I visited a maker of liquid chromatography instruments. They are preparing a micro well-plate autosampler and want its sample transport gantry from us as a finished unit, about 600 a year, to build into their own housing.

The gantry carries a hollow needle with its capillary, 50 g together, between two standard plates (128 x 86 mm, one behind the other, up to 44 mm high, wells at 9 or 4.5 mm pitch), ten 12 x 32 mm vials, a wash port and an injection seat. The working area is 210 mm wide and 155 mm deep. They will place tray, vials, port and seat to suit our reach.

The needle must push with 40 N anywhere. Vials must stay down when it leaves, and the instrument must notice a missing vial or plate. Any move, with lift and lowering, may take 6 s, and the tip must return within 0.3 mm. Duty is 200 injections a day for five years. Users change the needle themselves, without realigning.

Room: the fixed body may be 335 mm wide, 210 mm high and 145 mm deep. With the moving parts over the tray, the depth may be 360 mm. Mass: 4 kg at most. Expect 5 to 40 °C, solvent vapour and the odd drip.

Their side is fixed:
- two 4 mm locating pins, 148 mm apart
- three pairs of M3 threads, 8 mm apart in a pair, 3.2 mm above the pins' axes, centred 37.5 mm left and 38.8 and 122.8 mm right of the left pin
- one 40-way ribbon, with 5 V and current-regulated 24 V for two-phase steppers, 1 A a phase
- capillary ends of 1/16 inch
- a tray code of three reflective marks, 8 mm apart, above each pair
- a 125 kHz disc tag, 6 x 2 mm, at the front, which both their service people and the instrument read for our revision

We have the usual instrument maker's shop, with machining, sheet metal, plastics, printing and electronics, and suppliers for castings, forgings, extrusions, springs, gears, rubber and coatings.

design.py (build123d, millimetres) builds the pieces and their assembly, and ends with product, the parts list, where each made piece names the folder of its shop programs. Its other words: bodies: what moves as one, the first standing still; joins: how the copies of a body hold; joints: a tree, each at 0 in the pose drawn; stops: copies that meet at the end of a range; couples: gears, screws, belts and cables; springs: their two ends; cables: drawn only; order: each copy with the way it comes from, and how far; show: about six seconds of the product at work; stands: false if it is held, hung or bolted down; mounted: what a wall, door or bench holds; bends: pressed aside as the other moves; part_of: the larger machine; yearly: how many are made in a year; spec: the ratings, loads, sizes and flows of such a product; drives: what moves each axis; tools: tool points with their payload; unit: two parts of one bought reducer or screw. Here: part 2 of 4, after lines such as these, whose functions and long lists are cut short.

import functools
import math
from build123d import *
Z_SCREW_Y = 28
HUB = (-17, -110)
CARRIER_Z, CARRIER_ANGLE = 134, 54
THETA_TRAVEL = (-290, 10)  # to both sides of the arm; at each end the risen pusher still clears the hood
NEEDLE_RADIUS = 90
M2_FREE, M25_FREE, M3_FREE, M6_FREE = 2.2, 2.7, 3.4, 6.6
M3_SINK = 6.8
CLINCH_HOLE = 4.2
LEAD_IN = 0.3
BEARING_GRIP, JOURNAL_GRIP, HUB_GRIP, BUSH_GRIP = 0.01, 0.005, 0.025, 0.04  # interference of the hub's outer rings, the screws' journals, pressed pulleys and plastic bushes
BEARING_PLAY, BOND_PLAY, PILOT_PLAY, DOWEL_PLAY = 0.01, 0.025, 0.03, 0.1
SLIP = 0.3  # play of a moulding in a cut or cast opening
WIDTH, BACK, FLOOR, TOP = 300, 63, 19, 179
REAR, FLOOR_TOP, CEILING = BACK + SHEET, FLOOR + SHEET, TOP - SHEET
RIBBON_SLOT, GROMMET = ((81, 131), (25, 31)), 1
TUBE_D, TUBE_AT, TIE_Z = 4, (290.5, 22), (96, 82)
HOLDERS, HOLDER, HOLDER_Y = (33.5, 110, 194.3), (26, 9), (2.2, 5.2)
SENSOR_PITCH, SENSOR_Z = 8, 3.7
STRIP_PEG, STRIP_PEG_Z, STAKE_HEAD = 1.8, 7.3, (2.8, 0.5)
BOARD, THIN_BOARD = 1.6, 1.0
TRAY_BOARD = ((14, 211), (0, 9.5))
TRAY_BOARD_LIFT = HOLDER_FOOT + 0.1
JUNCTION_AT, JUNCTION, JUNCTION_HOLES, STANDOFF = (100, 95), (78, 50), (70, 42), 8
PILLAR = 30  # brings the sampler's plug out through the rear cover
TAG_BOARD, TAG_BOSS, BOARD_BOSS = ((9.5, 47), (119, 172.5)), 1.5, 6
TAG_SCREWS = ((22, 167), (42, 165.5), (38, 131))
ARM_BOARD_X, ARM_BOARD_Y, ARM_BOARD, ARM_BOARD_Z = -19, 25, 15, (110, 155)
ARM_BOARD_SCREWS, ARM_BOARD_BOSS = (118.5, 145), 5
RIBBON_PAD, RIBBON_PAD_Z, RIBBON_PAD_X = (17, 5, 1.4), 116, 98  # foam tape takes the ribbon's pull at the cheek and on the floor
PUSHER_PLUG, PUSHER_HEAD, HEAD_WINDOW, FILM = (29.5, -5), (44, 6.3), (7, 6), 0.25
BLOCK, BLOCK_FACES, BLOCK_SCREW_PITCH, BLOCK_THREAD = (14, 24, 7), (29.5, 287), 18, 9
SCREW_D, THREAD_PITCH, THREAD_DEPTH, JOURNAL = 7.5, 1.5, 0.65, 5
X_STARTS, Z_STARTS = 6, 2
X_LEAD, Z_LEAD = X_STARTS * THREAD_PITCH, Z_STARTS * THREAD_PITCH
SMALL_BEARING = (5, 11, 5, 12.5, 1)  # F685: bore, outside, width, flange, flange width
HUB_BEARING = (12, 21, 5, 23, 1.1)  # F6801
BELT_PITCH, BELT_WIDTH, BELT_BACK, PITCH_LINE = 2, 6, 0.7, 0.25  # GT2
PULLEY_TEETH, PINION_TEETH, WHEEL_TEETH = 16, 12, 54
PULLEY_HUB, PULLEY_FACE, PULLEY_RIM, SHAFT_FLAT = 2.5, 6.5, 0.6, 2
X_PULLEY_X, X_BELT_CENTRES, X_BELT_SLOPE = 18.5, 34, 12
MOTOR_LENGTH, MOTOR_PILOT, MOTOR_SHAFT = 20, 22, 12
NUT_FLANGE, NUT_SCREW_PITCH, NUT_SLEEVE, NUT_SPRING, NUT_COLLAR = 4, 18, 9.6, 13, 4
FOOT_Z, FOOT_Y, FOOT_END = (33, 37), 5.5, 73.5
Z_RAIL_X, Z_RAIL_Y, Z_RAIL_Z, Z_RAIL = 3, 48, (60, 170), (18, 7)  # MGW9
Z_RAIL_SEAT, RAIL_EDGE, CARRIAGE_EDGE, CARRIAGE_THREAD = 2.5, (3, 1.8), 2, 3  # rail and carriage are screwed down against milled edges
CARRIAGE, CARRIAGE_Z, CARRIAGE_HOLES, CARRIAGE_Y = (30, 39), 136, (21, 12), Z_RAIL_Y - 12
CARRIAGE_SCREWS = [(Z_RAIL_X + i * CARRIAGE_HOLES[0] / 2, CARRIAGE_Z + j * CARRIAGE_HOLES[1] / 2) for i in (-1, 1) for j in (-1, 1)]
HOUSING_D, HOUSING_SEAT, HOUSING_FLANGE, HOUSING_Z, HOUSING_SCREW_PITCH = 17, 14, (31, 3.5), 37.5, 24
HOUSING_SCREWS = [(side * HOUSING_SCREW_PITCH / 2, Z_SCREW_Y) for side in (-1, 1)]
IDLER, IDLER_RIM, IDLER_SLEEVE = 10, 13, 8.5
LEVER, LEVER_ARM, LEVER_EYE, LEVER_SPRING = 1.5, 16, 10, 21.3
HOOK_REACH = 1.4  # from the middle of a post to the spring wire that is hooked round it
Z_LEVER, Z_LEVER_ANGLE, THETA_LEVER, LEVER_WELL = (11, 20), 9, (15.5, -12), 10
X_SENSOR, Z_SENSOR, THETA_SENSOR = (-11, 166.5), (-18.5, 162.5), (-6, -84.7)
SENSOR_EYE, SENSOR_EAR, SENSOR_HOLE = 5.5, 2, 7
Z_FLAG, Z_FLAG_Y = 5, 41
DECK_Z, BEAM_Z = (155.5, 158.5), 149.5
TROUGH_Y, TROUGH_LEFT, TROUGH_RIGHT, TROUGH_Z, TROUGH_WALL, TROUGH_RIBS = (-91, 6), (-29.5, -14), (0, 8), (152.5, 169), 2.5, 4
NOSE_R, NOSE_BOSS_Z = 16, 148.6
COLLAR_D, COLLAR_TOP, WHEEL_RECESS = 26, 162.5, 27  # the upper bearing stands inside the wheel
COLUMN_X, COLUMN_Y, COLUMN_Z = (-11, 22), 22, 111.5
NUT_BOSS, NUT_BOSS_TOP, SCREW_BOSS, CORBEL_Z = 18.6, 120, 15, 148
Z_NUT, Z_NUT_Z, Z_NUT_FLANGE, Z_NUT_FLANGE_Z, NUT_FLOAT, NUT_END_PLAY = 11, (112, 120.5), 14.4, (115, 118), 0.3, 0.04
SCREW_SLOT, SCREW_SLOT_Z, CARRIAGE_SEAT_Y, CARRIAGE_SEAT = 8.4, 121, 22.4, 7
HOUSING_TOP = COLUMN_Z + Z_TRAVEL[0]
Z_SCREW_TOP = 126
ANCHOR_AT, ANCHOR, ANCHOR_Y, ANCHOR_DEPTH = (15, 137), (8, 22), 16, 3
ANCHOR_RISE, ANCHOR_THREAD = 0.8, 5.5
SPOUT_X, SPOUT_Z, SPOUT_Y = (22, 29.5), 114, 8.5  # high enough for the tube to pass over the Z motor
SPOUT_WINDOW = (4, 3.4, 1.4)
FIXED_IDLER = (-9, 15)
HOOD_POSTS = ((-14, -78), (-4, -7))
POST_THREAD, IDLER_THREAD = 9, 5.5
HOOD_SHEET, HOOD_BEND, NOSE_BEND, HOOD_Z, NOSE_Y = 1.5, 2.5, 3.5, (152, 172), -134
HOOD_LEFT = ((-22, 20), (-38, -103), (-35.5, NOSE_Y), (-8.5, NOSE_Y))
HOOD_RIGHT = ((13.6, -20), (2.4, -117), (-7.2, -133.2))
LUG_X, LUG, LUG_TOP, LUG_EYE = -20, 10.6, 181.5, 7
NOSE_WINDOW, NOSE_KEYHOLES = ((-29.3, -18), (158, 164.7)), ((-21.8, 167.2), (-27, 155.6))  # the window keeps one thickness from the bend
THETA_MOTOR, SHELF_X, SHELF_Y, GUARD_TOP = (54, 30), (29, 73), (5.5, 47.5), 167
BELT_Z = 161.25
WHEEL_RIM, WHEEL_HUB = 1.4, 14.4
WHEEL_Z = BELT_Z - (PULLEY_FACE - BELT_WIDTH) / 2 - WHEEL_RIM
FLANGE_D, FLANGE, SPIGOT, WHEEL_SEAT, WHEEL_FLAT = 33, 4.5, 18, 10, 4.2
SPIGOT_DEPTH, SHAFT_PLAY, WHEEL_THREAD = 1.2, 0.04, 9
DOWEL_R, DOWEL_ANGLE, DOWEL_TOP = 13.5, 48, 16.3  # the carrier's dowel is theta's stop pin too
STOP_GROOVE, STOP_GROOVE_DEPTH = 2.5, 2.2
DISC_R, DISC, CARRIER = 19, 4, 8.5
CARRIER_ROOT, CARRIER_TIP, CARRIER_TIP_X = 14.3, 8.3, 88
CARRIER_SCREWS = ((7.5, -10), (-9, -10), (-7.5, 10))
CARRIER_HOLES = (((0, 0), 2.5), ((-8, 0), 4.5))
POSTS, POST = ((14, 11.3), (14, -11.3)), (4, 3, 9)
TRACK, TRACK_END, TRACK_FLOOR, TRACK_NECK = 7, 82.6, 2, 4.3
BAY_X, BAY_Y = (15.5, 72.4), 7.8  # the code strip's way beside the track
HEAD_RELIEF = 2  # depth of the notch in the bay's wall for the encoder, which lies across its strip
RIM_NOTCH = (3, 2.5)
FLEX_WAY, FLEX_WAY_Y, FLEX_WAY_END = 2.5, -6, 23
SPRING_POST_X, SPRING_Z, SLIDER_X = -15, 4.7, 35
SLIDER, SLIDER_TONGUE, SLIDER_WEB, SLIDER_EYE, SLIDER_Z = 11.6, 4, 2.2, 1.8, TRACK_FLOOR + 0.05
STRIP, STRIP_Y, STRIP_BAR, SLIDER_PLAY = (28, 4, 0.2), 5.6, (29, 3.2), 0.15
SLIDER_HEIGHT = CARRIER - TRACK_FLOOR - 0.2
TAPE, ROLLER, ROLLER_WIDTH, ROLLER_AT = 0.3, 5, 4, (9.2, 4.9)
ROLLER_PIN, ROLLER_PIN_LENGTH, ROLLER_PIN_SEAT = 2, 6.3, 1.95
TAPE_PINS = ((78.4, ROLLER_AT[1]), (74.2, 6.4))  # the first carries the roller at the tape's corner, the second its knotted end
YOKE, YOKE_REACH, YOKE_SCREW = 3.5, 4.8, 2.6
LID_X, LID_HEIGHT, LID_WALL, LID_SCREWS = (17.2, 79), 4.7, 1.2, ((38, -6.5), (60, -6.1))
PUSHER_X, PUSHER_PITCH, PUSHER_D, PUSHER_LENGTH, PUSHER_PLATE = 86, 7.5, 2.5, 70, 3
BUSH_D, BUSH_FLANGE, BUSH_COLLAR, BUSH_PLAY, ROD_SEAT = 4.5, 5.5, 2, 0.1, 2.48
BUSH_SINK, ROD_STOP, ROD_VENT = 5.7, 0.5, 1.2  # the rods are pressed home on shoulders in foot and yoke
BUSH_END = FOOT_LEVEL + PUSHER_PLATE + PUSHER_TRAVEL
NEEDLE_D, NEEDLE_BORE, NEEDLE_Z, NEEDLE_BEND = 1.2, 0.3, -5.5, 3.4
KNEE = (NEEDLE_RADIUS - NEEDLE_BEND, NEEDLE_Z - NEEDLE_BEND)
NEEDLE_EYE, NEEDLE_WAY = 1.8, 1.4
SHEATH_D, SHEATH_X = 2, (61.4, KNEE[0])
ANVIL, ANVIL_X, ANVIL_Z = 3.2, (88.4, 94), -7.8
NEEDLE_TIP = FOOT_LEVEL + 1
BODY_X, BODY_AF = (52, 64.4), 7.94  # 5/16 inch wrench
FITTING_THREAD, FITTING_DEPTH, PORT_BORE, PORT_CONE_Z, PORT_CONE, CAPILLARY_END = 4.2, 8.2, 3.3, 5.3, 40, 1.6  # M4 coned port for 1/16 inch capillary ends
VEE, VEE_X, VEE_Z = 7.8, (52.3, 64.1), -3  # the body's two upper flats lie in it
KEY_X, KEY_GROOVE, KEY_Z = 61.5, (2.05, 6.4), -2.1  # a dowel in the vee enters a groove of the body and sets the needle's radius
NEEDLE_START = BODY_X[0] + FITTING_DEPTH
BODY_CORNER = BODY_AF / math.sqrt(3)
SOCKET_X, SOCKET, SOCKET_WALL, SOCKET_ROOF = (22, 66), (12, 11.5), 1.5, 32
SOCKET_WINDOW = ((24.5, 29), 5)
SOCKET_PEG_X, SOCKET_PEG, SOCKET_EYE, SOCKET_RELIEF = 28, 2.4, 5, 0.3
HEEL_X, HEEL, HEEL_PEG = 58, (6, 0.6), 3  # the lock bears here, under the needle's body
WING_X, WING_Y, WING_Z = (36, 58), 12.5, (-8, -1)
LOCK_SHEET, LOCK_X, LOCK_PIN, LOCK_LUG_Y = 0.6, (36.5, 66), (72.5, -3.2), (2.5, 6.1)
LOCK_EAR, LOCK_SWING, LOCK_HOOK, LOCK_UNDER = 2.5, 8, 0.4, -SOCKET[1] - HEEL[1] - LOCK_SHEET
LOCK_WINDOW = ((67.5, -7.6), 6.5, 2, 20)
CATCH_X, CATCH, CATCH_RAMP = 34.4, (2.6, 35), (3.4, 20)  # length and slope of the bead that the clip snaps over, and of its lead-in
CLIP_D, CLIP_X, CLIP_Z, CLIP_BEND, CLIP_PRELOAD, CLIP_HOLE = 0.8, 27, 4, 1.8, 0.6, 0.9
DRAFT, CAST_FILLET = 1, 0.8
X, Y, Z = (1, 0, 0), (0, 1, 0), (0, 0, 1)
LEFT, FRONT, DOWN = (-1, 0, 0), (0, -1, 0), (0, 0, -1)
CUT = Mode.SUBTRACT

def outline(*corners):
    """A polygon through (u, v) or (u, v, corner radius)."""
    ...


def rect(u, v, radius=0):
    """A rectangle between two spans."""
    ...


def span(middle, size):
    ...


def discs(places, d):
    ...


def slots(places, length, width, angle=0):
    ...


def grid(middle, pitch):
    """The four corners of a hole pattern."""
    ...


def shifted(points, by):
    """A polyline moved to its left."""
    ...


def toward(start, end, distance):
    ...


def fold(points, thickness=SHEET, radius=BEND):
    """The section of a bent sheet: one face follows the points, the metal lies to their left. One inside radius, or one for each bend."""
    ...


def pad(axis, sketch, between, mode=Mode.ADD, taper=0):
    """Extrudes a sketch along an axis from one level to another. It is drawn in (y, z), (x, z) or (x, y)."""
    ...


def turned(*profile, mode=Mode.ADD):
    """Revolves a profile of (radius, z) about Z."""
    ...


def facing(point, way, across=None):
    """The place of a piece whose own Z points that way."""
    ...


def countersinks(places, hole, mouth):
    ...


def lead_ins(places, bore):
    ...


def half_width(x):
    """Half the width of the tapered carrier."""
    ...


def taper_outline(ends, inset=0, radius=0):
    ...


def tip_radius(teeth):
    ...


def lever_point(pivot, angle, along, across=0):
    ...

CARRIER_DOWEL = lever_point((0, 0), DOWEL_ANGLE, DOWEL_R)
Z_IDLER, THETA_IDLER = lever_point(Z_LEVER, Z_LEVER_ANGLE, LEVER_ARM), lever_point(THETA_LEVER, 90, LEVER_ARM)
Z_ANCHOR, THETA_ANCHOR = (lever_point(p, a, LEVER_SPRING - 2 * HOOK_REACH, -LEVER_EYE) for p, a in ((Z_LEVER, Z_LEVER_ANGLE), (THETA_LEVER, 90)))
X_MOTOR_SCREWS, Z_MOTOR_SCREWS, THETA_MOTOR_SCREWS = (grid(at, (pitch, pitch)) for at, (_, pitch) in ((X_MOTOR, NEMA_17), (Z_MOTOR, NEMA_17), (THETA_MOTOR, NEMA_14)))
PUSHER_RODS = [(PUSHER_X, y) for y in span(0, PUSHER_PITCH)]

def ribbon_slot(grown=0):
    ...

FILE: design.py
def housing_profile():
    """(radius, z) from the bore's lower end round the outside; z = 0 is the flange's underside."""
    _, outside, _, flange, lip = SMALL_BEARING
    bore, pilot, body, recess, c = (outside + BOND_PLAY) / 2, (HOUSING_SEAT - PILOT_PLAY) / 2, HOUSING_D / 2, flange / 2 + 0.25, LEAD_IN
    foot, top, (rim, thick) = FOOT_Z[0] + lip - HOUSING_Z, HOUSING_TOP - HOUSING_Z, (HOUSING_FLANGE[0] / 2, HOUSING_FLANGE[1])
    floor = top - lip - 0.5
    return ((bore, foot + c), (bore + c, foot), (pilot - c, foot), (pilot, foot + c), (pilot, 0), (rim, 0), (rim, thick), (body, thick), (body, top - c), (body - c, top),
            (recess, top), (recess, floor), (bore + c, floor), (bore, floor - c))


def make_bearing_housing():
    """Holds the Z screw's bearing pair; a sliding pilot places it, two screws hold it, and its top is the arm's lower stop."""
    with BuildPart() as housing:
        turned(*housing_profile())
        pad(Z, discs([(x, 0) for x, _ in HOUSING_SCREWS], M3_FREE), (0, HOUSING_FLANGE[1]), CUT)
    return housing.part


def spacer(bore, outside, length, collar=None):
    """A plain ring; a collar between its ends centres it in the bore until the shaft is in."""
    with BuildPart() as tube:
        pad(Z, discs([(0, 0)], outside), (0, length))
        if collar:
            pad(Z, discs([(0, 0)], collar), (SPACER_NECK, length - SPACER_NECK))
        Hole(bore / 2)
    return tube.part


SPACER_NECK = 1
SCREW_SPACER = (JOURNAL + 0.1, 6.8, HOUSING_TOP - 0.5 - FOOT_Z[0] - 2 * SMALL_BEARING[2])
HUB_SPACER = (HUB_BEARING[0] + 0.2, 14.5, COLLAR_TOP - NOSE_BOSS_Z + 2 * (HUB_BEARING[4] - HUB_BEARING[2]), HUB_BEARING[1] - 0.3)


def make_screw_spacer():
    """Between the Z screw's inner rings, so that pressing on the pulley doesn't load the balls."""
    return spacer(*SCREW_SPACER)


def make_hub_spacer():
    """Between the theta shaft's inner rings: the wheel's screw clamps through it, not through the balls."""
    return spacer(*HUB_SPACER)


def lever_blank():
    with BuildPart() as lever:
        pad(Z, outline((-4, 4, 3.9), (-4, -LEVER_EYE - 3, 2.5), (3, -LEVER_EYE - 3, 2.5), (3, -4, 1.5), (LEVER_ARM + 4, -4, 3.9), (LEVER_ARM + 4, 4, 3.9)), (0, LEVER))
        pad(Z, discs([(0, 0)], 3.2), (0, LEVER), CUT)
    return lever.part


def make_tension_lever():
    """Bell crank: its spring sets the belt's tension (Z 21 N, theta 12 N), then the pivot screw locks it against the reversing drive."""
    with BuildPart() as lever:
        add(lever_blank())
        for place, d in (((LEVER_ARM, 0), CLINCH_HOLE), ((0, -LEVER_EYE), 2)):
            pad(Z, discs([place], d), (0, LEVER), CUT)
    return lever.part


def coil(outside, wire, length):
    """An extension spring, measured over its hooks: the coils as a tube, a hook in the XZ plane at each end."""
    mean, bore = outside - wire, outside - 2 * wire
    with BuildPart() as spring:
        first = bore - wire / 3
        turned((bore / 2, first), (outside / 2, first), (outside / 2, length - first), (bore / 2, length - first))
        with Locations(*(facing((0, 0, z), Y) for z in (mean / 2, length - mean / 2))):
            Torus(mean / 2, wire / 2)
        pad(Z, discs([(0, 0)], 2 * outside), (0, length), Mode.INTERSECT)
    return spring.part


TENSION_SPRING = dict(wire=0.7, outer=4.4, active_coils=13, free_length=17.2, fitted_length=LEVER_SPRING)  # 15 N
PUSHER_SPRING = dict(wire=0.65, outer=5.3, active_coils=50, free_length=41.2, fitted_length=SLIDER_X + SLIDER_EYE - SPRING_POST_X + HOOK_REACH)  # music wire; 4.3 to 13 N, half of it at the pusher


def make_tension_spring():
    return coil(TENSION_SPRING["outer"], TENSION_SPRING["wire"], TENSION_SPRING["fitted_length"])


# ================================================================ arm
def anchor_pocket():
    return slots([ANCHOR_AT], ANCHOR[1], ANCHOR[0], 90)


def spout_window():
    return rect((SPOUT_X[1] - SPOUT_WINDOW[0], SPOUT_X[1] + 1), span(SPOUT_Z, SPOUT_WINDOW[1]))


def screw_slot(width):
    """Opens the column to the back, so that the arm goes on over the Z screw and its nut."""
    return slots([(0, Z_SCREW_Y + 10)], width + 20, width, 90)


def trough_point(side, y, inset=0):
    """A point of the trough's left (0) or right (1) wall."""
    front, back = (TROUGH_LEFT, TROUGH_RIGHT)[side]
    return (front + (back - front) * (y - TROUGH_Y[0]) / (TROUGH_Y[1] - TROUGH_Y[0]) + inset * (1 - 2 * side), y)


def trough_bays():
    """The triangular pockets between the diagonal ribs."""
    half, radius = TROUGH_WALL / 2, 1.5
    first, last = TROUGH_Y[0] + half, TROUGH_Y[1] - half
    knots = [trough_point(1, first, half), *(trough_point(k % 2, first + (last - first) * k / TROUGH_RIBS, half) for k in range(TROUGH_RIBS + 1)), trough_point(1, last, half)]
    with BuildSketch(mode=Mode.PRIVATE) as bays:
        for corners in zip(knots, knots[1:], knots[2:]):
            add(offset(outline(*corners), -half, kind=Kind.INTERSECTION, mode=Mode.PRIVATE))
        fillet(bays.vertices(), radius)
    return bays.sketch


def stop_angles():
    """Where the middle of the cutter starts and ends the groove that stops theta."""
    play = math.degrees((STOP_GROOVE / 2 - 1.03) / DOWEL_R)
    return CARRIER_ANGLE + DOWEL_ANGLE + THETA_TRAVEL[0] + play, CARRIER_ANGLE + DOWEL_ANGLE + THETA_TRAVEL[1] - play


def arm_casting(stock=0):
    hx, hy = HUB
    left, right = COLUMN_X
    shelf_x, shelf_y = SHELF_X, SHELF_Y
    beam = ((-19, COLUMN_Y), (hx - NOSE_R, hy), (hx + NOSE_R, hy), (10.5, -18))
    with BuildPart() as arm:
        # deck, beam, trough and nose
        pad(Z, outline(*beam, (shelf_x[0], -17, 3), (shelf_x[0], shelf_y[0]), (shelf_x[1], shelf_y[0], 2), (shelf_x[1], shelf_y[1], 2), (shelf_x[0], shelf_y[1], 2), (shelf_x[0], CARRIAGE_Y - 1),
                       (-23, CARRIAGE_Y - 1), (-23, ARM_BOARD_Y)), DECK_Z)
        pad(Z, outline(*beam, (right, 10, 5), (right, COLUMN_Y)), (BEAM_Z, DECK_Z[0]))
        pad(Z, outline(*((*trough_point(side, TROUGH_Y[end]), 2) for side, end in ((0, 0), (1, 0), (1, 1), (0, 1)))), (DECK_Z[1], TROUGH_Z[1]))
        pad(Z, trough_bays(), TROUGH_Z, CUT)
        pad(Z, rect(span(Z_SENSOR[0], Z_FLAG), (Z_SCREW_Y, Z_FLAG_Y), 1), DECK_Z)
        pad(Z, discs([HUB], 2 * NOSE_R), (NOSE_BOSS_Z - stock, DECK_Z[1]))
        pad(Z, discs([HUB], COLLAR_D), (DECK_Z[1], COLLAR_TOP + stock))
        pad(Z, discs([HUB], HUB_BEARING[1] - 2), (NOSE_BOSS_Z - stock, COLLAR_TOP + stock), CUT)
        # column with the carriage's edge, the nut boss, the chain's boss and the tube's spout
        pad(Z, rect(COLUMN_X, (COLUMN_Y, CARRIAGE_Y + stock)), (COLUMN_Z, DECK_Z[1]))
        pad(Z, rect((Z_RAIL_X + CARRIAGE[0] / 2 - stock, right), (CARRIAGE_Y, CARRIAGE_Y + CARRIAGE_EDGE)), (COLUMN_Z, DECK_Z[1]))
        for d, z in ((NUT_BOSS, (COLUMN_Z, NUT_BOSS_TOP)), (SCREW_BOSS, (NUT_BOSS_TOP, CORBEL_Z)), (NUT_BOSS, (CORBEL_Z, BEAM_Z))):
            pad(Z, discs([(0, Z_SCREW_Y)], d) & rect(span(0, d), (0, Z_SCREW_Y)), z)
        boss = span(ANCHOR_AT[0], ANCHOR[0] + 4)
        low = ANCHOR_AT[1] - ANCHOR[1] / 2 - 2
        pad(Y, outline((boss[0], DECK_Z[0]), (boss[0], low, 5.9), (boss[1], low, 5.9), (boss[1], DECK_Z[0])), (ANCHOR_Y, COLUMN_Y))
        pad(Y, rect((right - 4, SPOUT_X[1]), span(SPOUT_Z, 7), 1), (COLUMN_Y, Z_SCREW_Y))
        pad(Y, rect(SPOUT_X, span(SPOUT_Z, 7), 1), (FOOT_Y, COLUMN_Y))
        pad(Y, spout_window(), (FOOT_Y, FOOT_Y + SPOUT_WINDOW[2]), CUT)
        pad(Z, screw_slot(SCREW_SLOT), (SCREW_SLOT_Z, DECK_Z[1]), CUT)
        pad(Z, screw_slot(Z_NUT + 2 * NUT_FLOAT), (COLUMN_Z, SCREW_SLOT_Z), CUT)
        pad(Y, anchor_pocket(), (ANCHOR_Y, ANCHOR_Y + ANCHOR_DEPTH), CUT)
        for x, z in CARRIAGE_SCREWS[:2]:
            pad(Y, rect(span(x, CARRIAGE_SEAT), span(z, CARRIAGE_SEAT)), (ANCHOR_Y, CARRIAGE_SEAT_Y), CUT)
        pad(Y, discs(CARRIAGE_SCREWS[2:], 6), (ANCHOR_Y, CARRIAGE_SEAT_Y), CUT)
        # bosses for the arm board, posts for the hood and the idler, guard round the motor pulley
        for z in ARM_BOARD_SCREWS:
            pad(Y, discs([(ARM_BOARD_X, z)], BOARD_BOSS), (ARM_BOARD_Y, ARM_BOARD_Y + ARM_BOARD_BOSS))
            pad(Y, rect((ARM_BOARD_X, left), span(z, BOARD_BOSS - 1)), (ARM_BOARD_Y + TAG_BOSS, ARM_BOARD_Y + ARM_BOARD_BOSS))
        pad(Z, discs(HOOD_POSTS, 7), (TROUGH_Z[0], HOOD_Z[1] - HOOD_SHEET))
        pad(Z, discs([FIXED_IDLER], 7), (DECK_Z[1], DECK_Z[1] + LEVER))
        pad(Z, outline((shelf_x[0], shelf_y[0]), (shelf_x[1], shelf_y[0], 2), (shelf_x[1], shelf_y[1] - 10), (shelf_x[1] - 2.5, shelf_y[1] - 10), (shelf_x[1] - 2.5, shelf_y[0] + 2.4, 1), (shelf_x[0], shelf_y[0] + 2.4)), (DECK_Z[1], GUARD_TOP))
    return arm.part


def make_arm():
    """Rides on the Z carriage; carries the theta motor on its shelf and the theta bearings in its nose."""
    bore, post, idler = HUB_BEARING[1] - BEARING_GRIP, HOOD_Z[1] - HOOD_SHEET, DECK_Z[1] + LEVER
    with BuildPart() as arm:
        add(arm_casting())
        pad(Z, discs([HUB], bore), (NOSE_BOSS_Z, COLLAR_TOP), CUT)
        lead_ins([Pos(*HUB, COLLAR_TOP), facing((*HUB, NOSE_BOSS_Z), DOWN)], bore)
        for places, d in (([THETA_MOTOR], MOTOR_PILOT + 0.1), (THETA_MOTOR_SCREWS, M3_FREE), ([THETA_LEVER], 3), ([THETA_ANCHOR], 2)):
            pad(Z, discs(places, d), DECK_Z, CUT)
        pad(Z, discs([THETA_IDLER], LEVER_WELL), DECK_Z, CUT)
        for places, top, depth in ((HOOD_POSTS, post, POST_THREAD), ([FIXED_IDLER], idler, IDLER_THREAD)):
            pad(Z, discs(places, 3), (top, top - depth), CUT)
            pad(Z, discs(places, 2.5), (top, top - depth - 1), CUT)
        for place, d in ((THETA_SENSOR, 2), ((THETA_SENSOR[0] - SENSOR_EYE, THETA_SENSOR[1]), SENSOR_HOLE)):
            pad(Z, discs([place], d), (BEAM_Z, TROUGH_Z[0]), CUT)
        first, last = stop_angles()
        with BuildSketch(Plane.XY.offset(NOSE_BOSS_Z)):
            with BuildLine(mode=Mode.PRIVATE) as arc:
                CenterArc(HUB, DOWEL_R, first, last - first)
            SlotArc(arc.wire(), STOP_GROOVE)
        extrude(amount=STOP_GROOVE_DEPTH, dir=Z, mode=CUT)
        pad(Z, screw_slot(Z_NUT_FLANGE + 2 * NUT_FLOAT), (Z_NUT_FLANGE_Z[0], Z_NUT_FLANGE_Z[1] + NUT_END_PLAY), CUT)
        pad(Y, discs([ANCHOR_AT], 2), (ANCHOR_Y, ANCHOR_Y + ANCHOR_DEPTH + ANCHOR_THREAD), CUT)
        pad(Y, discs([ANCHOR_AT], 1.6), (ANCHOR_Y, ANCHOR_Y + ANCHOR_DEPTH + ANCHOR_THREAD + 1), CUT)
        pad(Y, discs(CARRIAGE_SCREWS, M3_FREE), (CARRIAGE_SEAT_Y, CARRIAGE_Y), CUT)
        pad(Y, discs([(ARM_BOARD_X, z) for z in ARM_BOARD_SCREWS], 2.5), (ARM_BOARD_Y, ARM_BOARD_Y + ARM_BOARD_BOSS), CUT)
        pad(X, discs([(SPOUT_Y, SPOUT_Z)], TUBE_D + 0.2), SPOUT_X, CUT)
    return arm.part


def make_hood():
    """Folded cover of the theta belt. The left wall wraps round the nose and carries the eye."""
    t, r, (bottom, top) = HOOD_SHEET, HOOD_BEND, HOOD_Z
    corner, nose = t + r, (NOSE_Y, NOSE_Y + t)
    left, right = HOOD_LEFT, HOOD_RIGHT[::-1]
    left_edge, right_edge = shifted(left[:2], corner), shifted(right[1:], corner)
    left_way, right_way = ((Vector(b) - Vector(a)).normalized() for a, b in (left_edge, right_edge[::-1]))
    left_end, right_end = Vector(left_edge[1]) - left_way * 3, Vector(right_edge[0]) - right_way * 3
    with BuildPart() as hood:
        pad(Z, fold(left, t, (r, NOSE_BEND)), (bottom, top - corner))
        pad(Z, fold(right, t, r), (bottom, top - corner))
        for band in ((toward(left[1], left[2], 2), *left[2:]), (right[0], toward(right[1], right[0], 2))):
            pad(Z, fold(band, t, NOSE_BEND), (top - corner, top))
        pad(Z, outline(left_edge[0], tuple(left_end)[:2], (left_end.X + 1.6, left_end.Y - 0.2), (left[2][0] + 3.5, NOSE_Y + t + 0.4, 2), (right[0][0] - 2.2, NOSE_Y + t + 0.4, 1), (right_end.X - 1.6, right_end.Y + 0.2), tuple(right_end)[:2],
                       right_edge[1], (right_edge[1][0] + 4, left[0][1], 3)), (top - t, top))
        for start, end in ((Vector(left_edge[0]), left_end), (right_end, Vector(right_edge[1]))):
            way = (end - start).normalized()
            with BuildSketch(Plane(start + Vector(0, 0, top - corner), x_dir=(way.Y, -way.X, 0), z_dir=-way)):
                Circle(corner)
                Circle(r, mode=CUT)
                Rectangle(corner, corner, align=Align.MIN, mode=Mode.INTERSECT)
            extrude(amount=-(end - start).length)
        a, b = span(LUG_X, LUG)
        pad(Y, outline((a - 1.6, top), (a, top, 1.5), (a, LUG_TOP, 2.2), (b, LUG_TOP, 2.2), (b, top, 1.5), (b + 1.6, top), (b + 1.6, top - 1), (a - 1.6, top - 1)), nose)
        pad(Y, discs([(LUG_X, LUG_TOP - LUG / 2 + 0.4)], LUG_EYE), nose, CUT)
        pad(Y, rect(*NOSE_WINDOW), nose, CUT)
        pad(Y, discs(NOSE_KEYHOLES, 3.4), nose, CUT)
        for x, z in NOSE_KEYHOLES:
            pad(Y, rect(span(x, 1.6), sorted((z, sum(NOSE_WINDOW[1]) / 2))), nose, CUT)
        pad(Z, discs(HOOD_POSTS, M3_FREE), (top - t, top), CUT)
        pad(Z, discs([HUB], 13), (top - t, top), CUT)
        pad(Z, slots([(-11, -46)], 22, 11, 83), (top - t, top), CUT)
        pad(Z, slots([(-22, -64)], 12, 3.5, 83), (top - t, top), CUT)
    return hood.part


SHAFT_SHOULDER, SHAFT_STEP, SHAFT_TOP = (z - CARRIER_Z - CARRIER for z in (NOSE_BOSS_Z - HUB_BEARING[4], COLLAR_TOP + HUB_BEARING[4] - 0.3, BELT_Z + BELT_WIDTH))


def shaft_profile():
    spigot, flange, seat, wheel, c = (SPIGOT - SHAFT_PLAY) / 2, FLANGE_D / 2, (HUB_BEARING[0] - BEARING_PLAY) / 2, (WHEEL_SEAT - SHAFT_PLAY) / 2, LEAD_IN
    return ((0, -1), (spigot - c, -1), (spigot, c - 1), (spigot, 0), (flange, 0), (flange, FLANGE - c), (flange - c, FLANGE), (7.2, FLANGE), (7.2, SHAFT_SHOULDER), (seat, SHAFT_SHOULDER),
            (seat, SHAFT_STEP - c), (seat - c, SHAFT_STEP), (wheel, SHAFT_STEP), (wheel, SHAFT_TOP - c), (wheel - c, SHAFT_TOP), (0, SHAFT_TOP))


def make_theta_shaft():
    """Turns in the nose and takes the carrier on its flange, whose underside is z = 0."""
    with BuildPart() as shaft:
        turned(*shaft_profile())
        pad(Z, rect((WHEEL_FLAT - SHAFT_PLAY / 2, WHEEL_SEAT), span(0, WHEEL_SEAT)), (SHAFT_STEP + 0.2, SHAFT_TOP), CUT)
        pad(Z, discs([(0, 0)], 4), (SHAFT_TOP - WHEEL_THREAD, SHAFT_TOP), CUT)
        pad(Z, discs([(0, 0)], 3.3), (SHAFT_TOP - WHEEL_THREAD - 2, SHAFT_TOP), CUT)
        pad(Z, discs(CARRIER_SCREWS, 3), (0, FLANGE), CUT)
        pad(Z, discs([CARRIER_DOWEL], 2), (0, FLANGE), CUT)
    return shaft.part


def make_chain_anchor():
    """Plug in the arm's boss; one screw holds the chain's first link and it."""
    with BuildPart() as anchor:
        pad(Z, slots([(0, 0)], ANCHOR[1] - SLIP, ANCHOR[0] - SLIP, 90), (0, ANCHOR_DEPTH))
        pad(Z, slots([(0, 0)], ANCHOR[1] - 1, ANCHOR[0] - 1, 90), (ANCHOR_DEPTH, ANCHOR_DEPTH + ANCHOR_RISE))
        for side in (-1, 1):
            pad(Z, slots([(0, side * 6)], 7, 5, 90), (0, ANCHOR_DEPTH - 0.7), CUT)
        pad(Z, discs([(0, 0)], M2_FREE + 0.2), (0, ANCHOR_DEPTH + ANCHOR_RISE), CUT)
    return anchor.part


# ================================================================ carrier
def track_outline(stock=0):
    """The spring's way, and beside its outer part the bay for the code strip."""
    side, (start, end) = TRACK / 2 - stock, (BAY_X[0] + stock, BAY_X[1] - stock)
    return outline((-DISC_R - 3, -side), (end, -side, 2), (end, BAY_Y - stock, 2), (start, BAY_Y - stock, 2), (start, side), (-DISC_R - 3, side))


def carrier_casting(stock=0):
    with BuildPart() as carrier:
        pad(Z, discs([(0, 0)], 2 * DISC_R), (0, DISC))
        pad(Z, discs([(0, 0)], FLANGE_D), (0, CARRIER + stock))
        tip = CARRIER_TIP_X + CARRIER_TIP
        pad(Z, outline((0, -CARRIER_ROOT), (tip, -half_width(tip), 7), (tip, half_width(tip), 7), (0, CARRIER_ROOT)), (0, CARRIER + stock))
        pad(Z, track_outline(stock), (TRACK_FLOOR + stock, CARRIER + stock), CUT)
        angle = math.degrees(math.atan2(*CARRIER_SCREWS[1][::-1]))
        pad(Z, slots([lever_point((0, 0), angle, DISC_R)], 6, RIM_NOTCH[0], angle), (0, RIM_NOTCH[1]), CUT)
        for x, y in POSTS:
            pad(Z, rect(span(x, POST[0]), span(y, POST[1]), 0.6), (-POST[2], 0))
        x, z = LOCK_PIN
        for side in (-1, 1):
            pad(Y, outline((x - 3, 0), (x - 3, z - 3, 2.5), (x + 3, z - 3, 2.5), (x + 3, 0)), [side * y for y in LOCK_LUG_Y])
        # the block for the needle body's vee, and the anvil that takes the needle's thrust at its knee
        pad(Z, rect(VEE_X, span(0, VEE), 0.6), (VEE_Z, 0))
        heel, end = ANVIL_X
        pad(Y, outline((heel, 0), (heel, ANVIL_Z), (end - 1, ANVIL_Z, 1), (end, 0)), span(0, ANVIL))
    return carrier.part

def make_carrier():
    """The swinging arm. Its track holds the pusher's spring and slider, its vee the needle; three screws fix it to the theta shaft."""
    pocket, through = (TRACK_FLOOR, CARRIER), (0, CARRIER)
    with BuildPart() as carrier:
        add(carrier_casting())
        pad(Z, slots([((FLEX_WAY_END - DISC_R - 3) / 2, FLEX_WAY_Y)], FLEX_WAY_END + DISC_R + 3, FLEX_WAY), pocket, CUT)
        pad(Z, rect((BAY_X[1] - TRACK, TRACK_END), span(0, TRACK_NECK), 2), pocket, CUT)
        pad(Z, rect(*map(span, PUSHER_HEAD, HEAD_WINDOW), 2), (CARRIER - HEAD_RELIEF, CARRIER), CUT)
        pad(Z, discs([(0, 0)], SPIGOT), (CARRIER - SPIGOT_DEPTH, CARRIER), CUT)
        lead_ins([(0, 0, CARRIER)], SPIGOT)
        flank = VEE / 2 * math.tan(math.radians(30))
        pad(X, outline((0, NEEDLE_Z + BODY_CORNER), *((y, NEEDLE_Z + BODY_CORNER - flank) for y in span(0, VEE))), VEE_X, CUT)
        pad(Z, discs([(KEY_X, 0)], 2), (VEE_Z, TRACK_FLOOR), CUT)
        with Locations((KNEE[0], 0, KNEE[1])):
            Sphere(NEEDLE_BEND + NEEDLE_D / 2, mode=CUT)
        for places, d in ((CARRIER_SCREWS, 3.2), ([CARRIER_DOWEL], 2.1), (PUSHER_RODS, BUSH_D), (LID_SCREWS, 2), ([(SPRING_POST_X, 0)], 2), ([(SOCKET_PEG_X, 0)], SOCKET_PEG), *(([p], d) for p, d in CARRIER_HOLES)):
            pad(Z, discs(places, d), through, CUT)
        countersinks([facing((x, y, 0), DOWN) for x, y in CARRIER_SCREWS], 3.2, M3_SINK)
        countersinks([Pos(x, y, CARRIER) for x, y in PUSHER_RODS], BUSH_D, BUSH_SINK)
        pad(Y, discs([LOCK_PIN, *TAPE_PINS], 2), span(0, 2 * CARRIER_ROOT), CUT)
        for side in (-1, 1):
            pad(Y, discs([(CLIP_X, CLIP_Z)], CLIP_HOLE), (side * (half_width(CLIP_X) - 3), side * CARRIER_ROOT), CUT)
    return carrier.part


def make_carrier_lid():
    with BuildPart() as lid:
        pad(Z, taper_outline(LID_X, 0.1, 2), (0, LID_HEIGHT), taper=DRAFT)
        pad(Z, taper_outline((LID_X[0] + LID_WALL, LID_X[1] - LID_WALL), 0.1 + LID_WALL, 0.8), (0, LID_HEIGHT - LID_WALL), CUT, DRAFT)
        pad(Z, discs(LID_SCREWS, 4.4), (FILM + THIN_BOARD, LID_HEIGHT - LID_WALL))
        pad(Z, discs(LID_SCREWS, M2_FREE), (0, LID_HEIGHT), CUT)
    return lid.part


def wing_outline(side):
    """A pinch grip: rooted at the front, ribbed outside."""
    (free, root), wall = WING_X, SOCKET[0] / 2 - 0.6
    ribs = [(free + 1.5 + 2 * k + dx, WING_Y - 0.25 * k - dy) for k in range(6) for dx, dy in ((0, 0.6), (0.6, 0), (1.2, 0.6))]
    return outline(*((x, side * y) for x, y in ((free, WING_Y - 3), (free, WING_Y - 0.4), *ribs, (root - 3, WING_Y - 2.4), (root, WING_Y - 5), (root, wall), (root - 1.8, wall), (root - 1.8, WING_Y - 5.6), (root - 4, WING_Y - 4))))


def socket_outline():
    return rect(span(0, SOCKET[0] - 2 * SOCKET_WALL), (SOCKET_WALL - SOCKET[1], -SOCKET_WALL), 0.5)


def make_needle_holder():
    """Square socket for the chain, cradle for the needle's body, and two pinch grips. A peg places its tail; through it the lock presses the body into the carrier's vee."""
    (mouth, nose), (width, height), wall = SOCKET_X, SOCKET, SOCKET_WALL
    cradle = NEEDLE_Z - BODY_CORNER
    with BuildPart() as holder:
        pad(Z, rect(SOCKET_X, span(0, width), 0.6), (0, -height), taper=DRAFT / 2)
        for side in (-1, 1):
            pad(Z, wing_outline(side), (WING_Z[1], WING_Z[0]), taper=DRAFT / 2)
        pad(X, socket_outline(), (mouth, SOCKET_ROOF), CUT, DRAFT / 2)
        for x in ((SOCKET_ROOF + wall, BODY_X[0] - wall), (BODY_X[0] - 0.2, BODY_X[1] + 0.2)):
            pad(Z, rect(x, span(0, BODY_AF + SLIP)), (0, cradle), CUT, DRAFT / 2)
        for x, slot in (((BODY_X[0] - 2 * wall, BODY_X[0] + 1), 4.6), ((BODY_X[1] - 1, nose + 1), SHEATH_D + 0.6)):
            pad(Z, rect(x, span(0, slot)), (0, NEEDLE_Z - slot / 2), CUT, DRAFT)
        pad(X, discs([(0, NEEDLE_Z)], SOCKET_EYE), (SOCKET_ROOF, SOCKET_ROOF + 2 * wall), CUT)
        pad(Z, rect(SOCKET_WINDOW[0], span(0, SOCKET_WINDOW[1])), (-height, -height / 2), CUT)
        pad(Z, rect((SOCKET_ROOF + wall, nose + 1), span(0, width + 1)), (-SOCKET_RELIEF, 0), CUT)
        pad(Z, discs([(SOCKET_PEG_X, 0)], SOCKET_PEG - 0.2), (0, TRACK_FLOOR - 0.2))
        pad(Z, discs([(HEEL_X, 0)], HEEL[0]), (-height, -height - HEEL[1]))
        pad(Z, discs([(HEEL_X, 0)], HEEL_PEG), (-height, LOCK_UNDER - 0.3))
    return holder.part


def catch_points():
    """The underside of the lock's tail in (x, z): lead-in, bead and the clip's seat."""
    seat = (CATCH_X, LOCK_UNDER)
    crest = lever_point(seat, 180 + CATCH[1], CATCH[0])
    return lever_point(crest, 180 - CATCH_RAMP[1], CATCH_RAMP[0]), crest, seat


def make_needle_lock():
    """Swings up over the holder's peg, and the wire clip snaps over its tail. Its hooks open toward the tail: let fall, it hangs on its pin."""
    t, (x, z) = LOCK_SHEET, LOCK_PIN
    under, side, ear = LOCK_UNDER, LOCK_LUG_Y[1] + SLIP + t, LOCK_EAR
    through, eye = span(0, 2 * side), 2 + DOWEL_PLAY
    with BuildPart() as lock:
        pad(X, fold([(-side, 0), (-side, under), (side, under), (side, 0)], t, t), (LOCK_X[0], x + ear))
        pad(Y, outline((LOCK_X[0], under), (LOCK_X[0], WING_Z[0] - 0.4), (WING_X[1] + 2, WING_Z[0] - 0.4, 3), (x - 2, z + ear, 2), (x + ear, z + ear, 2.4), (x + ear, z - 4.5, 1), (LOCK_X[1], under + 3 * t), (LOCK_X[1], under)), through, Mode.INTERSECT)
        pad(Y, fold([*catch_points(), (LOCK_X[0], under)], t, t), span(0, 2 * (side - 2 * t)))
        pad(Y, slots([(x, z - (LOCK_HOOK + DOWEL_PLAY) / 2)], eye + LOCK_HOOK, eye, 90), through, CUT)
        pad(Y, slots([lever_point((x, z - LOCK_HOOK - DOWEL_PLAY / 2), 180 - LOCK_SWING, 4)], 8 + eye, eye, -LOCK_SWING), through, CUT)
        pad(Y, slots([LOCK_WINDOW[0]], *LOCK_WINDOW[1:]), through, CUT)
        pad(Z, slots([(HEEL_X - 0.6, 0)], HEEL_PEG + SLIP + 1.2, HEEL_PEG + SLIP), (under, under + t), CUT)
    return lock.part


CLIP_REACH = Vector(CATCH_X - CLIP_X, 0, LOCK_UNDER - CLIP_Z)


def clip_path():
    """The wire clip's corners in (y, z); it swings about its Y axis, and its bow passes behind the holder's socket."""
    side, bow = half_width(CLIP_X) + 1.4, CLIP_PRELOAD - CLIP_REACH.length - CLIP_D / 2
    half = [(side - 4, 0), (side, 0), (side, -8), (LOCK_LUG_Y[1] + 2, bow)]
    return half + [(-y, z) for y, z in half[::-1]]


def make_wire_clip():
    with BuildPart() as clip:
        with BuildLine(Plane.YZ) as path:
            FilletPolyline(*clip_path(), radius=CLIP_BEND)
        with BuildSketch(Plane(path.line @ 0, z_dir=path.line % 0)):
            Circle(CLIP_D / 2)
        sweep(path=path.line)
    return clip.part


def make_needle():
    with BuildPart() as needle:
        with BuildLine(Plane.XZ) as path:
            FilletPolyline((NEEDLE_START, NEEDLE_Z), (NEEDLE_RADIUS, NEEDLE_Z), (NEEDLE_RADIUS, NEEDLE_TIP), radius=NEEDLE_BEND)
        with BuildSketch(Plane(path.line @ 0, z_dir=path.line % 0)):
            Circle(NEEDLE_D / 2)
            Circle(NEEDLE_BORE / 2, mode=CUT)
        sweep(path=path.line)
        chamfer(needle.faces().sort_by(Axis.Z)[0].outer_wire().edges(), LEAD_IN)
    return needle.part


def make_needle_sheath():
    """Stiffens the needle up to its knee, against the septum's pull."""
    return spacer(NEEDLE_D, SHEATH_D, SHEATH_X[1] - SHEATH_X[0])


def port_cone(d):
    """How deep in the port its cone has that diameter."""
    return PORT_CONE_Z + (PORT_BORE - d) / 2 / math.tan(math.radians(PORT_CONE / 2))


def make_needle_body():
    """Hexagon union with the capillary's port at z = 0. The needle is laser-welded all round to the port's floor, the sheath to the nose."""
    length, groove = BODY_X[1] - BODY_X[0], span(KEY_X - BODY_X[0], KEY_GROOVE[0])
    with BuildPart() as body:
        with BuildSketch():
            RegularPolygon(BODY_AF / 2, 6, major_radius=False)
        extrude(amount=length)
        turned((0, 0), (2, 0), (2, FITTING_THREAD), (PORT_BORE / 2, FITTING_THREAD), (PORT_BORE / 2, PORT_CONE_Z), (CAPILLARY_END / 2, port_cone(CAPILLARY_END)), (CAPILLARY_END / 2, FITTING_DEPTH), (0, FITTING_DEPTH), mode=CUT)
        pad(Z, discs([(0, 0)], NEEDLE_D), (0, length), CUT)
        pad(Z, discs([(0, 0)], SHEATH_D), (SHEATH_X[0] - BODY_X[0], length), CUT)
        turned((KEY_GROOVE[1] / 2, groove[0]), (BODY_AF, groove[0]), (BODY_AF, groove[1]), (KEY_GROOVE[1] / 2, groove[1]), mode=CUT)
    return body.part


BUSH_BLANK_TOP = CARRIER - 0.05


def make_pusher_bush(staked=True):
    """Guides a pusher rod; pressed up to its collar, then heat-staked on a mandrel into the carrier's countersink."""
    bore, body, seat, flange, c = (PUSHER_D + BUSH_PLAY) / 2, BUSH_D / 2, (BUSH_D + BUSH_GRIP) / 2, BUSH_FLANGE / 2, LEAD_IN
    top = CARRIER - 0.2 if staked else BUSH_BLANK_TOP
    head = BUSH_SINK / 2 - (CARRIER - top)
    end = ((seat, top - head + seat), (head, top)) if staked else ((seat, top - c), (seat - c, top))
    with BuildPart() as bush:
        turned((bore, BUSH_END), (body, BUSH_END), (body, -BUSH_COLLAR), (flange, -BUSH_COLLAR), (flange, 0), (seat, 0), *end, (bore, top))
    return bush.part


def pusher_outline(reach, radius):
    """Round the two rods, with a nose that reaches so far toward the carrier's tip."""
    side, way = PUSHER_PITCH / 2 + 2.3, math.copysign(2.3, reach)
    return outline((-way, -side, 2.2), (way, -side, 2.2), (reach, -2.8, radius), (reach, 2.8, radius), (way, side, 2.2), (-way, side, 2.2))


def foot_outline():
    return pusher_outline(NEEDLE_RADIUS - PUSHER_X + 2.6, 2)


def yoke_outline():
    return pusher_outline(-YOKE_REACH, 1)


def rod_seats(mouth, shoulder):
    """Two press seats, each with a lead-in and a vented shoulder."""
    places, way = [(0, y) for _, y in PUSHER_RODS], math.copysign(1, mouth - shoulder)
    pad(Z, discs(places, ROD_SEAT), (mouth, shoulder), CUT)
    pad(Z, discs(places, ROD_VENT), (shoulder, shoulder - way * ROD_STOP), CUT)
    lead_ins([facing((*p, mouth), (0, 0, way)) for p in places], ROD_SEAT)


def make_pusher_foot():
    """Holds the vial down and centres the needle, which slides in between the rods."""
    eye = NEEDLE_RADIUS - PUSHER_X
    with BuildPart() as foot:
        pad(Z, foot_outline(), (0, PUSHER_PLATE))
        rod_seats(PUSHER_PLATE, ROD_STOP)
        pad(Z, discs([(eye, 0)], NEEDLE_EYE), (0, PUSHER_PLATE), CUT)
        pad(Z, rect((-eye, eye), span(0, NEEDLE_WAY)), (0, PUSHER_PLATE), CUT)
    return foot.part


def make_pusher_yoke():
    """Joins the rods above the carrier; the tape's eye is knotted round its screw."""
    with BuildPart() as yoke:
        pad(Z, yoke_outline(), (0, YOKE))
        rod_seats(0, YOKE - ROD_STOP)
        pad(Z, discs([(-YOKE_SCREW, 0)], 2), (0, YOKE), CUT)
    return yoke.part


def slider_outline():
    """Tongue, web and fork, and along one side the bar for the code strip."""
    side, fork, web = (TRACK - SLIDER_PLAY) / 2, ROLLER_WIDTH / 2 + 0.1, SLIDER_TONGUE + SLIDER_WEB
    tail, outside = SLIDER - STRIP_BAR[0], BAY_Y - SLIDER_PLAY / 2
    return outline((0, -1, 0.4), (SLIDER_TONGUE, -1, 1.1), (SLIDER_TONGUE, -side, 0.4), (SLIDER, -side, 0.4), (SLIDER, -fork, 0.4), (web, -fork, 1.1), (web, fork, 1.1), (SLIDER, fork, 0.4),
                   (SLIDER, outside, 0.4), (tail, outside, 0.4), (tail, side, 0.4), (SLIDER_TONGUE, side, 1.1), (SLIDER_TONGUE, 1, 1.1), (0, 1, 0.4))


SLIDER_HOLES = (((SLIDER_EYE, SPRING_Z - SLIDER_Z), 1.2, 2), ((ROLLER_AT[0], ROLLER_AT[1] - SLIDER_Z), ROLLER_PIN_SEAT, ROLLER_PIN_LENGTH / 2))


def make_tape_slider():
    """The spring hooks into its tongue; the tape doubles round the roller in its fork, so it and its code strip go half as far as the pusher."""
    with BuildPart() as slider:
        pad(Z, slider_outline(), (0, SLIDER_HEIGHT))
        pad(Z, rect(span(0, 2 * STRIP_BAR[0]), ((TRACK - SLIDER_PLAY) / 2, BAY_Y)), (STRIP_BAR[1], SLIDER_HEIGHT), CUT)
        for place, d, end in SLIDER_HOLES:
            pad(Y, discs([place], d), (-TRACK / 2, end), CUT)
    return slider.part


TAPE_ROLLER = (ROLLER_PIN + 0.1, ROLLER, ROLLER_WIDTH)


def make_tape_roller():
    return spacer(*TAPE_ROLLER)


def make_pusher_spring():
    return coil(PUSHER_SPRING["outer"], PUSHER_SPRING["wire"], PUSHER_SPRING["fitted_length"])


# ================================================================ circuit boards
def board(shape, holes, d, thickness):
    with BuildPart() as card:
        pad(Z, shape, (0, thickness))
        pad(Z, discs(holes, d), (0, thickness), CUT)
    return card.part


def make_tray_board():
    """Nine reflective switches that read the tray's code."""
    return board(rect(*TRAY_BOARD, 1), [(x + dx, STRIP_PEG_Z - TRAY_BOARD_LIFT) for x in HOLDERS for dx in span(0, 2 * SENSOR_PITCH)], STRIP_PEG, THIN_BOARD)


def make_junction_board():
    """Gathers all leads on the plug to the sampler's main board."""
    return board(rect(span(0, JUNCTION[0]), span(0, JUNCTION[1]), 2), grid((0, 0), JUNCTION_HOLES), 3.2, BOARD)


def make_tag_board():
    """Tag reader; it also passes on the leads of the Z drive and the arm."""
    (front, back), height = TAG_BOARD
    return board(rect((-back, -front), height, 1), [(-y, z) for y, z in TAG_SCREWS], M25_FREE, THIN_BOARD)


def make_arm_board():
    """Plugs for the theta drive and the carrier's flex."""
    return board(rect(span(0, ARM_BOARD), ARM_BOARD_Z, 1), [(0, z) for z in ARM_BOARD_SCREWS], M25_FREE, THIN_BOARD)


def pusher_board_outline():
    start, end, inset = LID_X[0] + LID_WALL + 0.4, LID_X[1] - LID_WALL - 0.4, LID_WALL + 0.5
    notch = (FLEX_WAY_END + 1, FLEX_WAY_Y + FLEX_WAY + 0.5)
    return outline((start, half_width(start) - inset, 1), (end, half_width(end) - inset, 1), (end, inset - half_width(end), 1), (notch[0], inset - half_width(notch[0]), 1), (*notch, 1), (start, notch[1], 1))


def make_pusher_board():
    """Its reflective encoder reads the slider's code strip in quadrature."""
    return board(pusher_board_outline(), LID_SCREWS, M2_FREE, THIN_BOARD)


def make_board_film():
    """Keeps the pusher board's copper off the carrier and the slider; the encoder looks through its notch."""
    with BuildPart() as film:
        add(board(pusher_board_outline(), LID_SCREWS, M2_FREE, FILM))
        along, (inner, _) = map(span, PUSHER_HEAD, HEAD_WINDOW)
        pad(Z, rect(along, (inner, CARRIER_ROOT), 0.5), (0, FILM), CUT)
    return film.part


# ================================================================ bought parts
def hex_socket(across_flats, top, depth):
    with BuildSketch(mode=Mode.PRIVATE) as socket:
        RegularPolygon(across_flats / 2, 6, major_radius=False)
    pad(Z, socket.sketch, (top - depth, top), CUT)


def shank(d, length):
    return (0, -length), (0.38 * d, -length), (d / 2, 0.12 * d - length)


@functools.cache
def button_screw(d, length):
    """ISO 7380"""
    head, height, key = {2.5: (4.7, 1.4, 1.5), 3: (5.7, 1.65, 2), 4: (7.6, 2.2, 2.5)}[d]
    with BuildPart() as screw:
        with BuildSketch(Plane.XZ):
            with BuildLine():
                Polyline((0.2 * head, height), (0, height), *shank(d, length), (d / 2, 0), (head / 2, 0), (head / 2, 0.15 * height))
                RadiusArc((head / 2, 0.15 * height), (0.2 * head, height), -0.6 * head)
            make_face()
        revolve(axis=Axis.Z)
        hex_socket(key, height, 0.6 * height)
    return screw.part


@functools.cache
def cap_screw(d, length, head, height, key):
    """ISO 4762, or DIN 7984 with its low head"""
    with BuildPart() as screw:
        turned(*shank(d, length), (d / 2, 0), (head / 2, 0), (head / 2, 0.9 * height), (0.45 * head, height), (0, height))
        hex_socket(key, height, 0.6 * height)
    return screw.part


@functools.cache
def pan_screw(length):
    """ISO 7045, M2"""
    with BuildPart() as screw:
        turned(*shank(2, length), (1, 0), (2, 0), (2, 0.7), (1.2, 1.6), (0, 1.6))
        for arms in ((2, 0.5), (0.5, 2)):
            pad(Z, rect(span(0, arms[0]), span(0, arms[1])), (0.7, 1.6), CUT)
    return screw.part


@functools.cache
def sunk_screw(d, length):
    """ISO 10642"""
    head, key = 2.24 * d, {2: 1.3, 3: 2}[d]
    with BuildPart() as screw:
        turned(*shank(d, length), (d / 2, (d - head) / 2), (head / 2, 0), (0, 0))
        hex_socket(key, 0, 0.4 * d)
    return screw.part


def make_jack_screw():
    """ISO 4026, M5 x 10"""
    with BuildPart() as screw:
        turned(*shank(5, 10), (2.5, 0), (0, 0))
        hex_socket(2.5, 0, 3)
    return screw.part


def make_pillar():
    """Hexagon spacer with an M3 stud and an M3 hole."""
    with BuildPart() as pillar:
        with BuildSketch():
            RegularPolygon(2.75, 6, major_radius=False)
        extrude(amount=PILLAR)
        turned(*shank(3, 6), (1.5, 0), (0, 0))
        pad(Z, discs([(0, 0)], 3), (PILLAR - 8, PILLAR), CUT)
    return pillar.part


@functools.cache
def hex_nut(d, across_flats, height):
    """ISO 4032, or the thin ISO 4035"""
    with BuildPart() as nut:
        with BuildSketch():
            RegularPolygon(across_flats / 2, 6, major_radius=False)
        extrude(amount=height)
        flat, corner, c = across_flats / 2, across_flats * 0.58, 0.12 * height
        turned((d / 2, 0), (flat, 0), (corner, c), (corner, height - c), (flat, height), (d / 2, height), mode=Mode.INTERSECT)
    return nut.part


@functools.cache
def pin(d, length, chamfer_size=None):
    c = chamfer_size or 0.1 * d
    with BuildPart() as dowel:
        turned((0, 0), (d / 2 - c, 0), (d / 2, c), (d / 2, length - c), (d / 2 - c, length), (0, length))
    return dowel.part


@functools.cache
def spring_pin(d, length):
    """ISO 8752, drawn a little over its hole"""
    outside, bore, c = d / 2 + 0.03, 0.3 * d, 0.1 * d
    with BuildPart() as roll:
        turned((bore, 0), (outside - c, 0), (outside, 2 * c), (outside, length - 2 * c), (outside - c, length), (bore, length))
    return roll.part


@functools.cache
def ring(*profile):
    with BuildPart() as part:
        turned(*profile)
    return part.part


def sleeve(bore, outside, length):
    return ring((bore / 2, 0), (outside / 2, 0), (outside / 2, length), (bore / 2, length))


def make_clinch_nut():
    return ring((1.5, -0.9), (CLINCH_HOLE / 2, -0.9), (CLINCH_HOLE / 2, 0), (3.15, 0), (3.15, 1.5), (1.5, 1.5))


def bearing_rings(bore, outside, width, flange, lip):
    """Inner and outer ring of a flanged, shielded ball bearing; the flange's outer face is z = 0."""
    split = bore / 2 + 0.16 * (outside - bore)
    inner = ring((bore / 2, 0), (split, 0), (split, -width), (bore / 2, -width))
    race = outside / 2 - 0.9
    outer = ring((split + 0.04, -0.3), (race, -0.3), (race, 0), (flange / 2, 0), (flange / 2, -lip), (outside / 2, -lip), (outside / 2, -width), (race, -width), (race, 0.3 - width), (split + 0.04, 0.3 - width))
    return inner, outer


def rolled_thread(starts, start, leads):
    """A right-hand multi-start thread along Z: its lobed section turns once in each lead."""
    lead, crest = starts * THREAD_PITCH, SCREW_D / 2
    radii = [crest - THREAD_DEPTH * (1 - math.cos(k * math.tau / 6)) / 2 for k in range(6)] * starts
    section = Face(Wire([Edge.make_spline([Vector(r, 0, start).rotate(Axis.Z, 360 * k / len(radii)) for k, r in enumerate(radii)], periodic=True)]))
    turn = Solid.extrude_linear_with_rotation(section, (0, 0, start), (0, 0, lead), 360)
    ends = turn.faces().filter_by(GeomType.PLANE).sort_by(Axis.Z)
    flanks = [Pos(Z=k * lead) * face for k in range(leads) for face in turn.faces() if face not in ends]
    return Solid(Shell([ends[0], *flanks, Pos(Z=(leads - 1) * lead) * ends[1]]))


def drive_journal(end, shoulder):
    """The screw's end that takes the bearing and, on its flat, the pulley."""
    r = (JOURNAL + JOURNAL_GRIP) / 2
    turned((0, end), (r - LEAD_IN, end), (r, end + LEAD_IN), (r, shoulder), (0, shoulder))
    pad(Z, rect((SHAFT_FLAT, JOURNAL), span(0, JOURNAL)), (end, end + PULLEY_HUB + PULLEY_FACE + 0.2), CUT)


def make_x_screw():
    left, right = BLOCK_FACES
    leads, r = int((right - left - 2) // X_LEAD), (JOURNAL + JOURNAL_GRIP) / 2
    with BuildPart() as screw:
        drive_journal(X_PULLEY_X - PULLEY_HUB - PULLEY_FACE, left)
        turned((0, left), (3, left), (3, right), (r, right), (r, right + 5), (r - LEAD_IN, right + 5.3), (0, right + 5.3))
        add(rolled_thread(X_STARTS, left + 1, leads))
    return screw.part


def make_z_screw():
    shoulder = HOUSING_TOP - 0.5
    with BuildPart() as screw:
        drive_journal(FOOT_Z[0] - PULLEY_HUB - PULLEY_FACE, shoulder)
        pad(Z, discs([(0, 0)], 6), (shoulder, Z_SCREW_TOP))
        add(rolled_thread(Z_STARTS, HOUSING_TOP, int((Z_SCREW_TOP - HOUSING_TOP) // Z_LEAD)))
    return screw.part


def make_x_nut():
    """Anti-backlash nut: a flange and a slit sleeve, whose lip keeps the sprung collar."""
    lip = NUT_FLANGE + NUT_SPRING + NUT_COLLAR
    with BuildPart() as nut:
        pad(Z, slots([(0, 0)], NUT_SCREW_PITCH + 7, 12.4, 90), (0, NUT_FLANGE))
        pad(Z, discs([(0, 0)], NUT_SLEEVE), (NUT_FLANGE, lip))
        pad(Z, discs([(0, 0)], NUT_SLEEVE + 1.4), (lip, lip + 1.2))
        pad(Z, discs([(0, 0)], SCREW_D + 0.06), (0, lip + 1.2), CUT)
        pad(Z, discs([(0, y) for y in span(0, NUT_SCREW_PITCH)], 3.6), (0, NUT_FLANGE), CUT)
        pad(Z, rect(span(0, 12), span(0, 1.2)), (lip - 10, lip + 1.2), CUT)
    return nut.part


def make_nut_spring():
    wire, turns = 1, 5
    with BuildPart() as spring:
        with BuildLine() as path:
            Helix((NUT_SPRING - wire) / turns, NUT_SPRING - wire, (NUT_SLEEVE + wire) / 2 + 0.1, center=(0, 0, NUT_FLANGE + wire / 2))
        with BuildSketch(Plane(path.line @ 0, z_dir=path.line % 0)):
            Circle(wire / 2)
        sweep(path=path.line, is_frenet=True)
    return spring.part


def make_z_nut():
    """The flats of its flange keep it from turning in the arm's T-slot."""
    with BuildPart() as nut:
        pad(Z, discs([(0, 0)], Z_NUT), Z_NUT_Z)
        pad(Z, discs([(0, 0)], Z_NUT_FLANGE), Z_NUT_FLANGE_Z)
        pad(Z, rect(span(0, Z_NUT_FLANGE), (0, CARRIAGE_Y - Z_SCREW_Y - NUT_FLOAT)), Z_NUT_FLANGE_Z)
        pad(Z, discs([(0, 0)], SCREW_D + 0.06), Z_NUT_Z, CUT)
    return nut.part


@functools.cache
def pulley(teeth, bore, flat, hub, boss, flanges=1):
    """GT2 pulley with a D-bore. z = 0 is the hub's face; its teeth begin at z = hub."""
    tip, top = tip_radius(teeth), hub + PULLEY_FACE
    rim = tip + 0.95
    with BuildPart() as wheel:
        turned((0, 0), (boss / 2, 0), (boss / 2, 0.4), (rim, 0.4), (rim, hub), (tip, hub), (tip, top), (0, top))
        with BuildSketch(Plane.XY.offset(hub)):
            with PolarLocations(tip - 0.15, teeth):
                Circle(0.55)
        extrude(amount=PULLEY_FACE, mode=CUT)
        if flanges == 2:
            pad(Z, discs([(0, 0)], 2 * rim), (top, top + PULLEY_RIM))
        pad(Z, discs([(0, 0)], bore) & rect((-bore, flat), span(0, 2 * bore)), (0, top + PULLEY_RIM), CUT)
    return wheel.part


def make_theta_wheel():
    """The large pulley, hollow underneath round the nose's collar; its hub bears on the upper inner ring."""
    hub = COLLAR_TOP + HUB_BEARING[4] - WHEEL_Z
    with BuildPart() as wheel:
        add(pulley(WHEEL_TEETH, WHEEL_SEAT, WHEEL_FLAT, WHEEL_RIM, WHEEL_HUB))
        turned((0, 0), (WHEEL_RECESS / 2, 0), (WHEEL_RECESS / 2, hub + 0.5), (WHEEL_HUB / 2, hub + 0.5), (WHEEL_HUB / 2, hub), (0, hub), mode=CUT)
    return wheel.part


def make_idler(teeth=0):
    """The flanged wheel of a GT2 idler: toothed, or smooth to run on the belt's back."""
    r, rim, (low, high) = tip_radius(teeth) if teeth else IDLER / 2, IDLER_RIM / 2, span(IDLER_SLEEVE / 2, PULLEY_FACE)
    with BuildPart() as wheel:
        turned((2.03, low - PULLEY_RIM), (rim, low - PULLEY_RIM), (rim, low), (r, low), (r, high), (rim, high), (rim, high + PULLEY_RIM), (2.03, high + PULLEY_RIM))
        if teeth:
            pad(Z, discs([lever_point((0, 0), 360 * k / teeth, r - 0.15) for k in range(teeth)], 1.1), (low, high), CUT)
    return wheel.part


def make_grommet():
    """Lines the ribbon's slot in the back wall."""
    with BuildPart() as grommet:
        pad(Y, ribbon_slot(), (BACK, REAR))
        for y in ((BACK - GROMMET, BACK), (REAR, REAR + GROMMET)):
            pad(Y, ribbon_slot(1.5), y)
        pad(Y, ribbon_slot(-GROMMET), (BACK - GROMMET, REAR + GROMMET), CUT)
    return grommet.part


def make_ribbon_pad():
    with BuildPart() as tape:
        pad(Z, rect(span(0, RIBBON_PAD[0]), span(0, RIBBON_PAD[1])), (0, RIBBON_PAD[2]))
    return tape.part
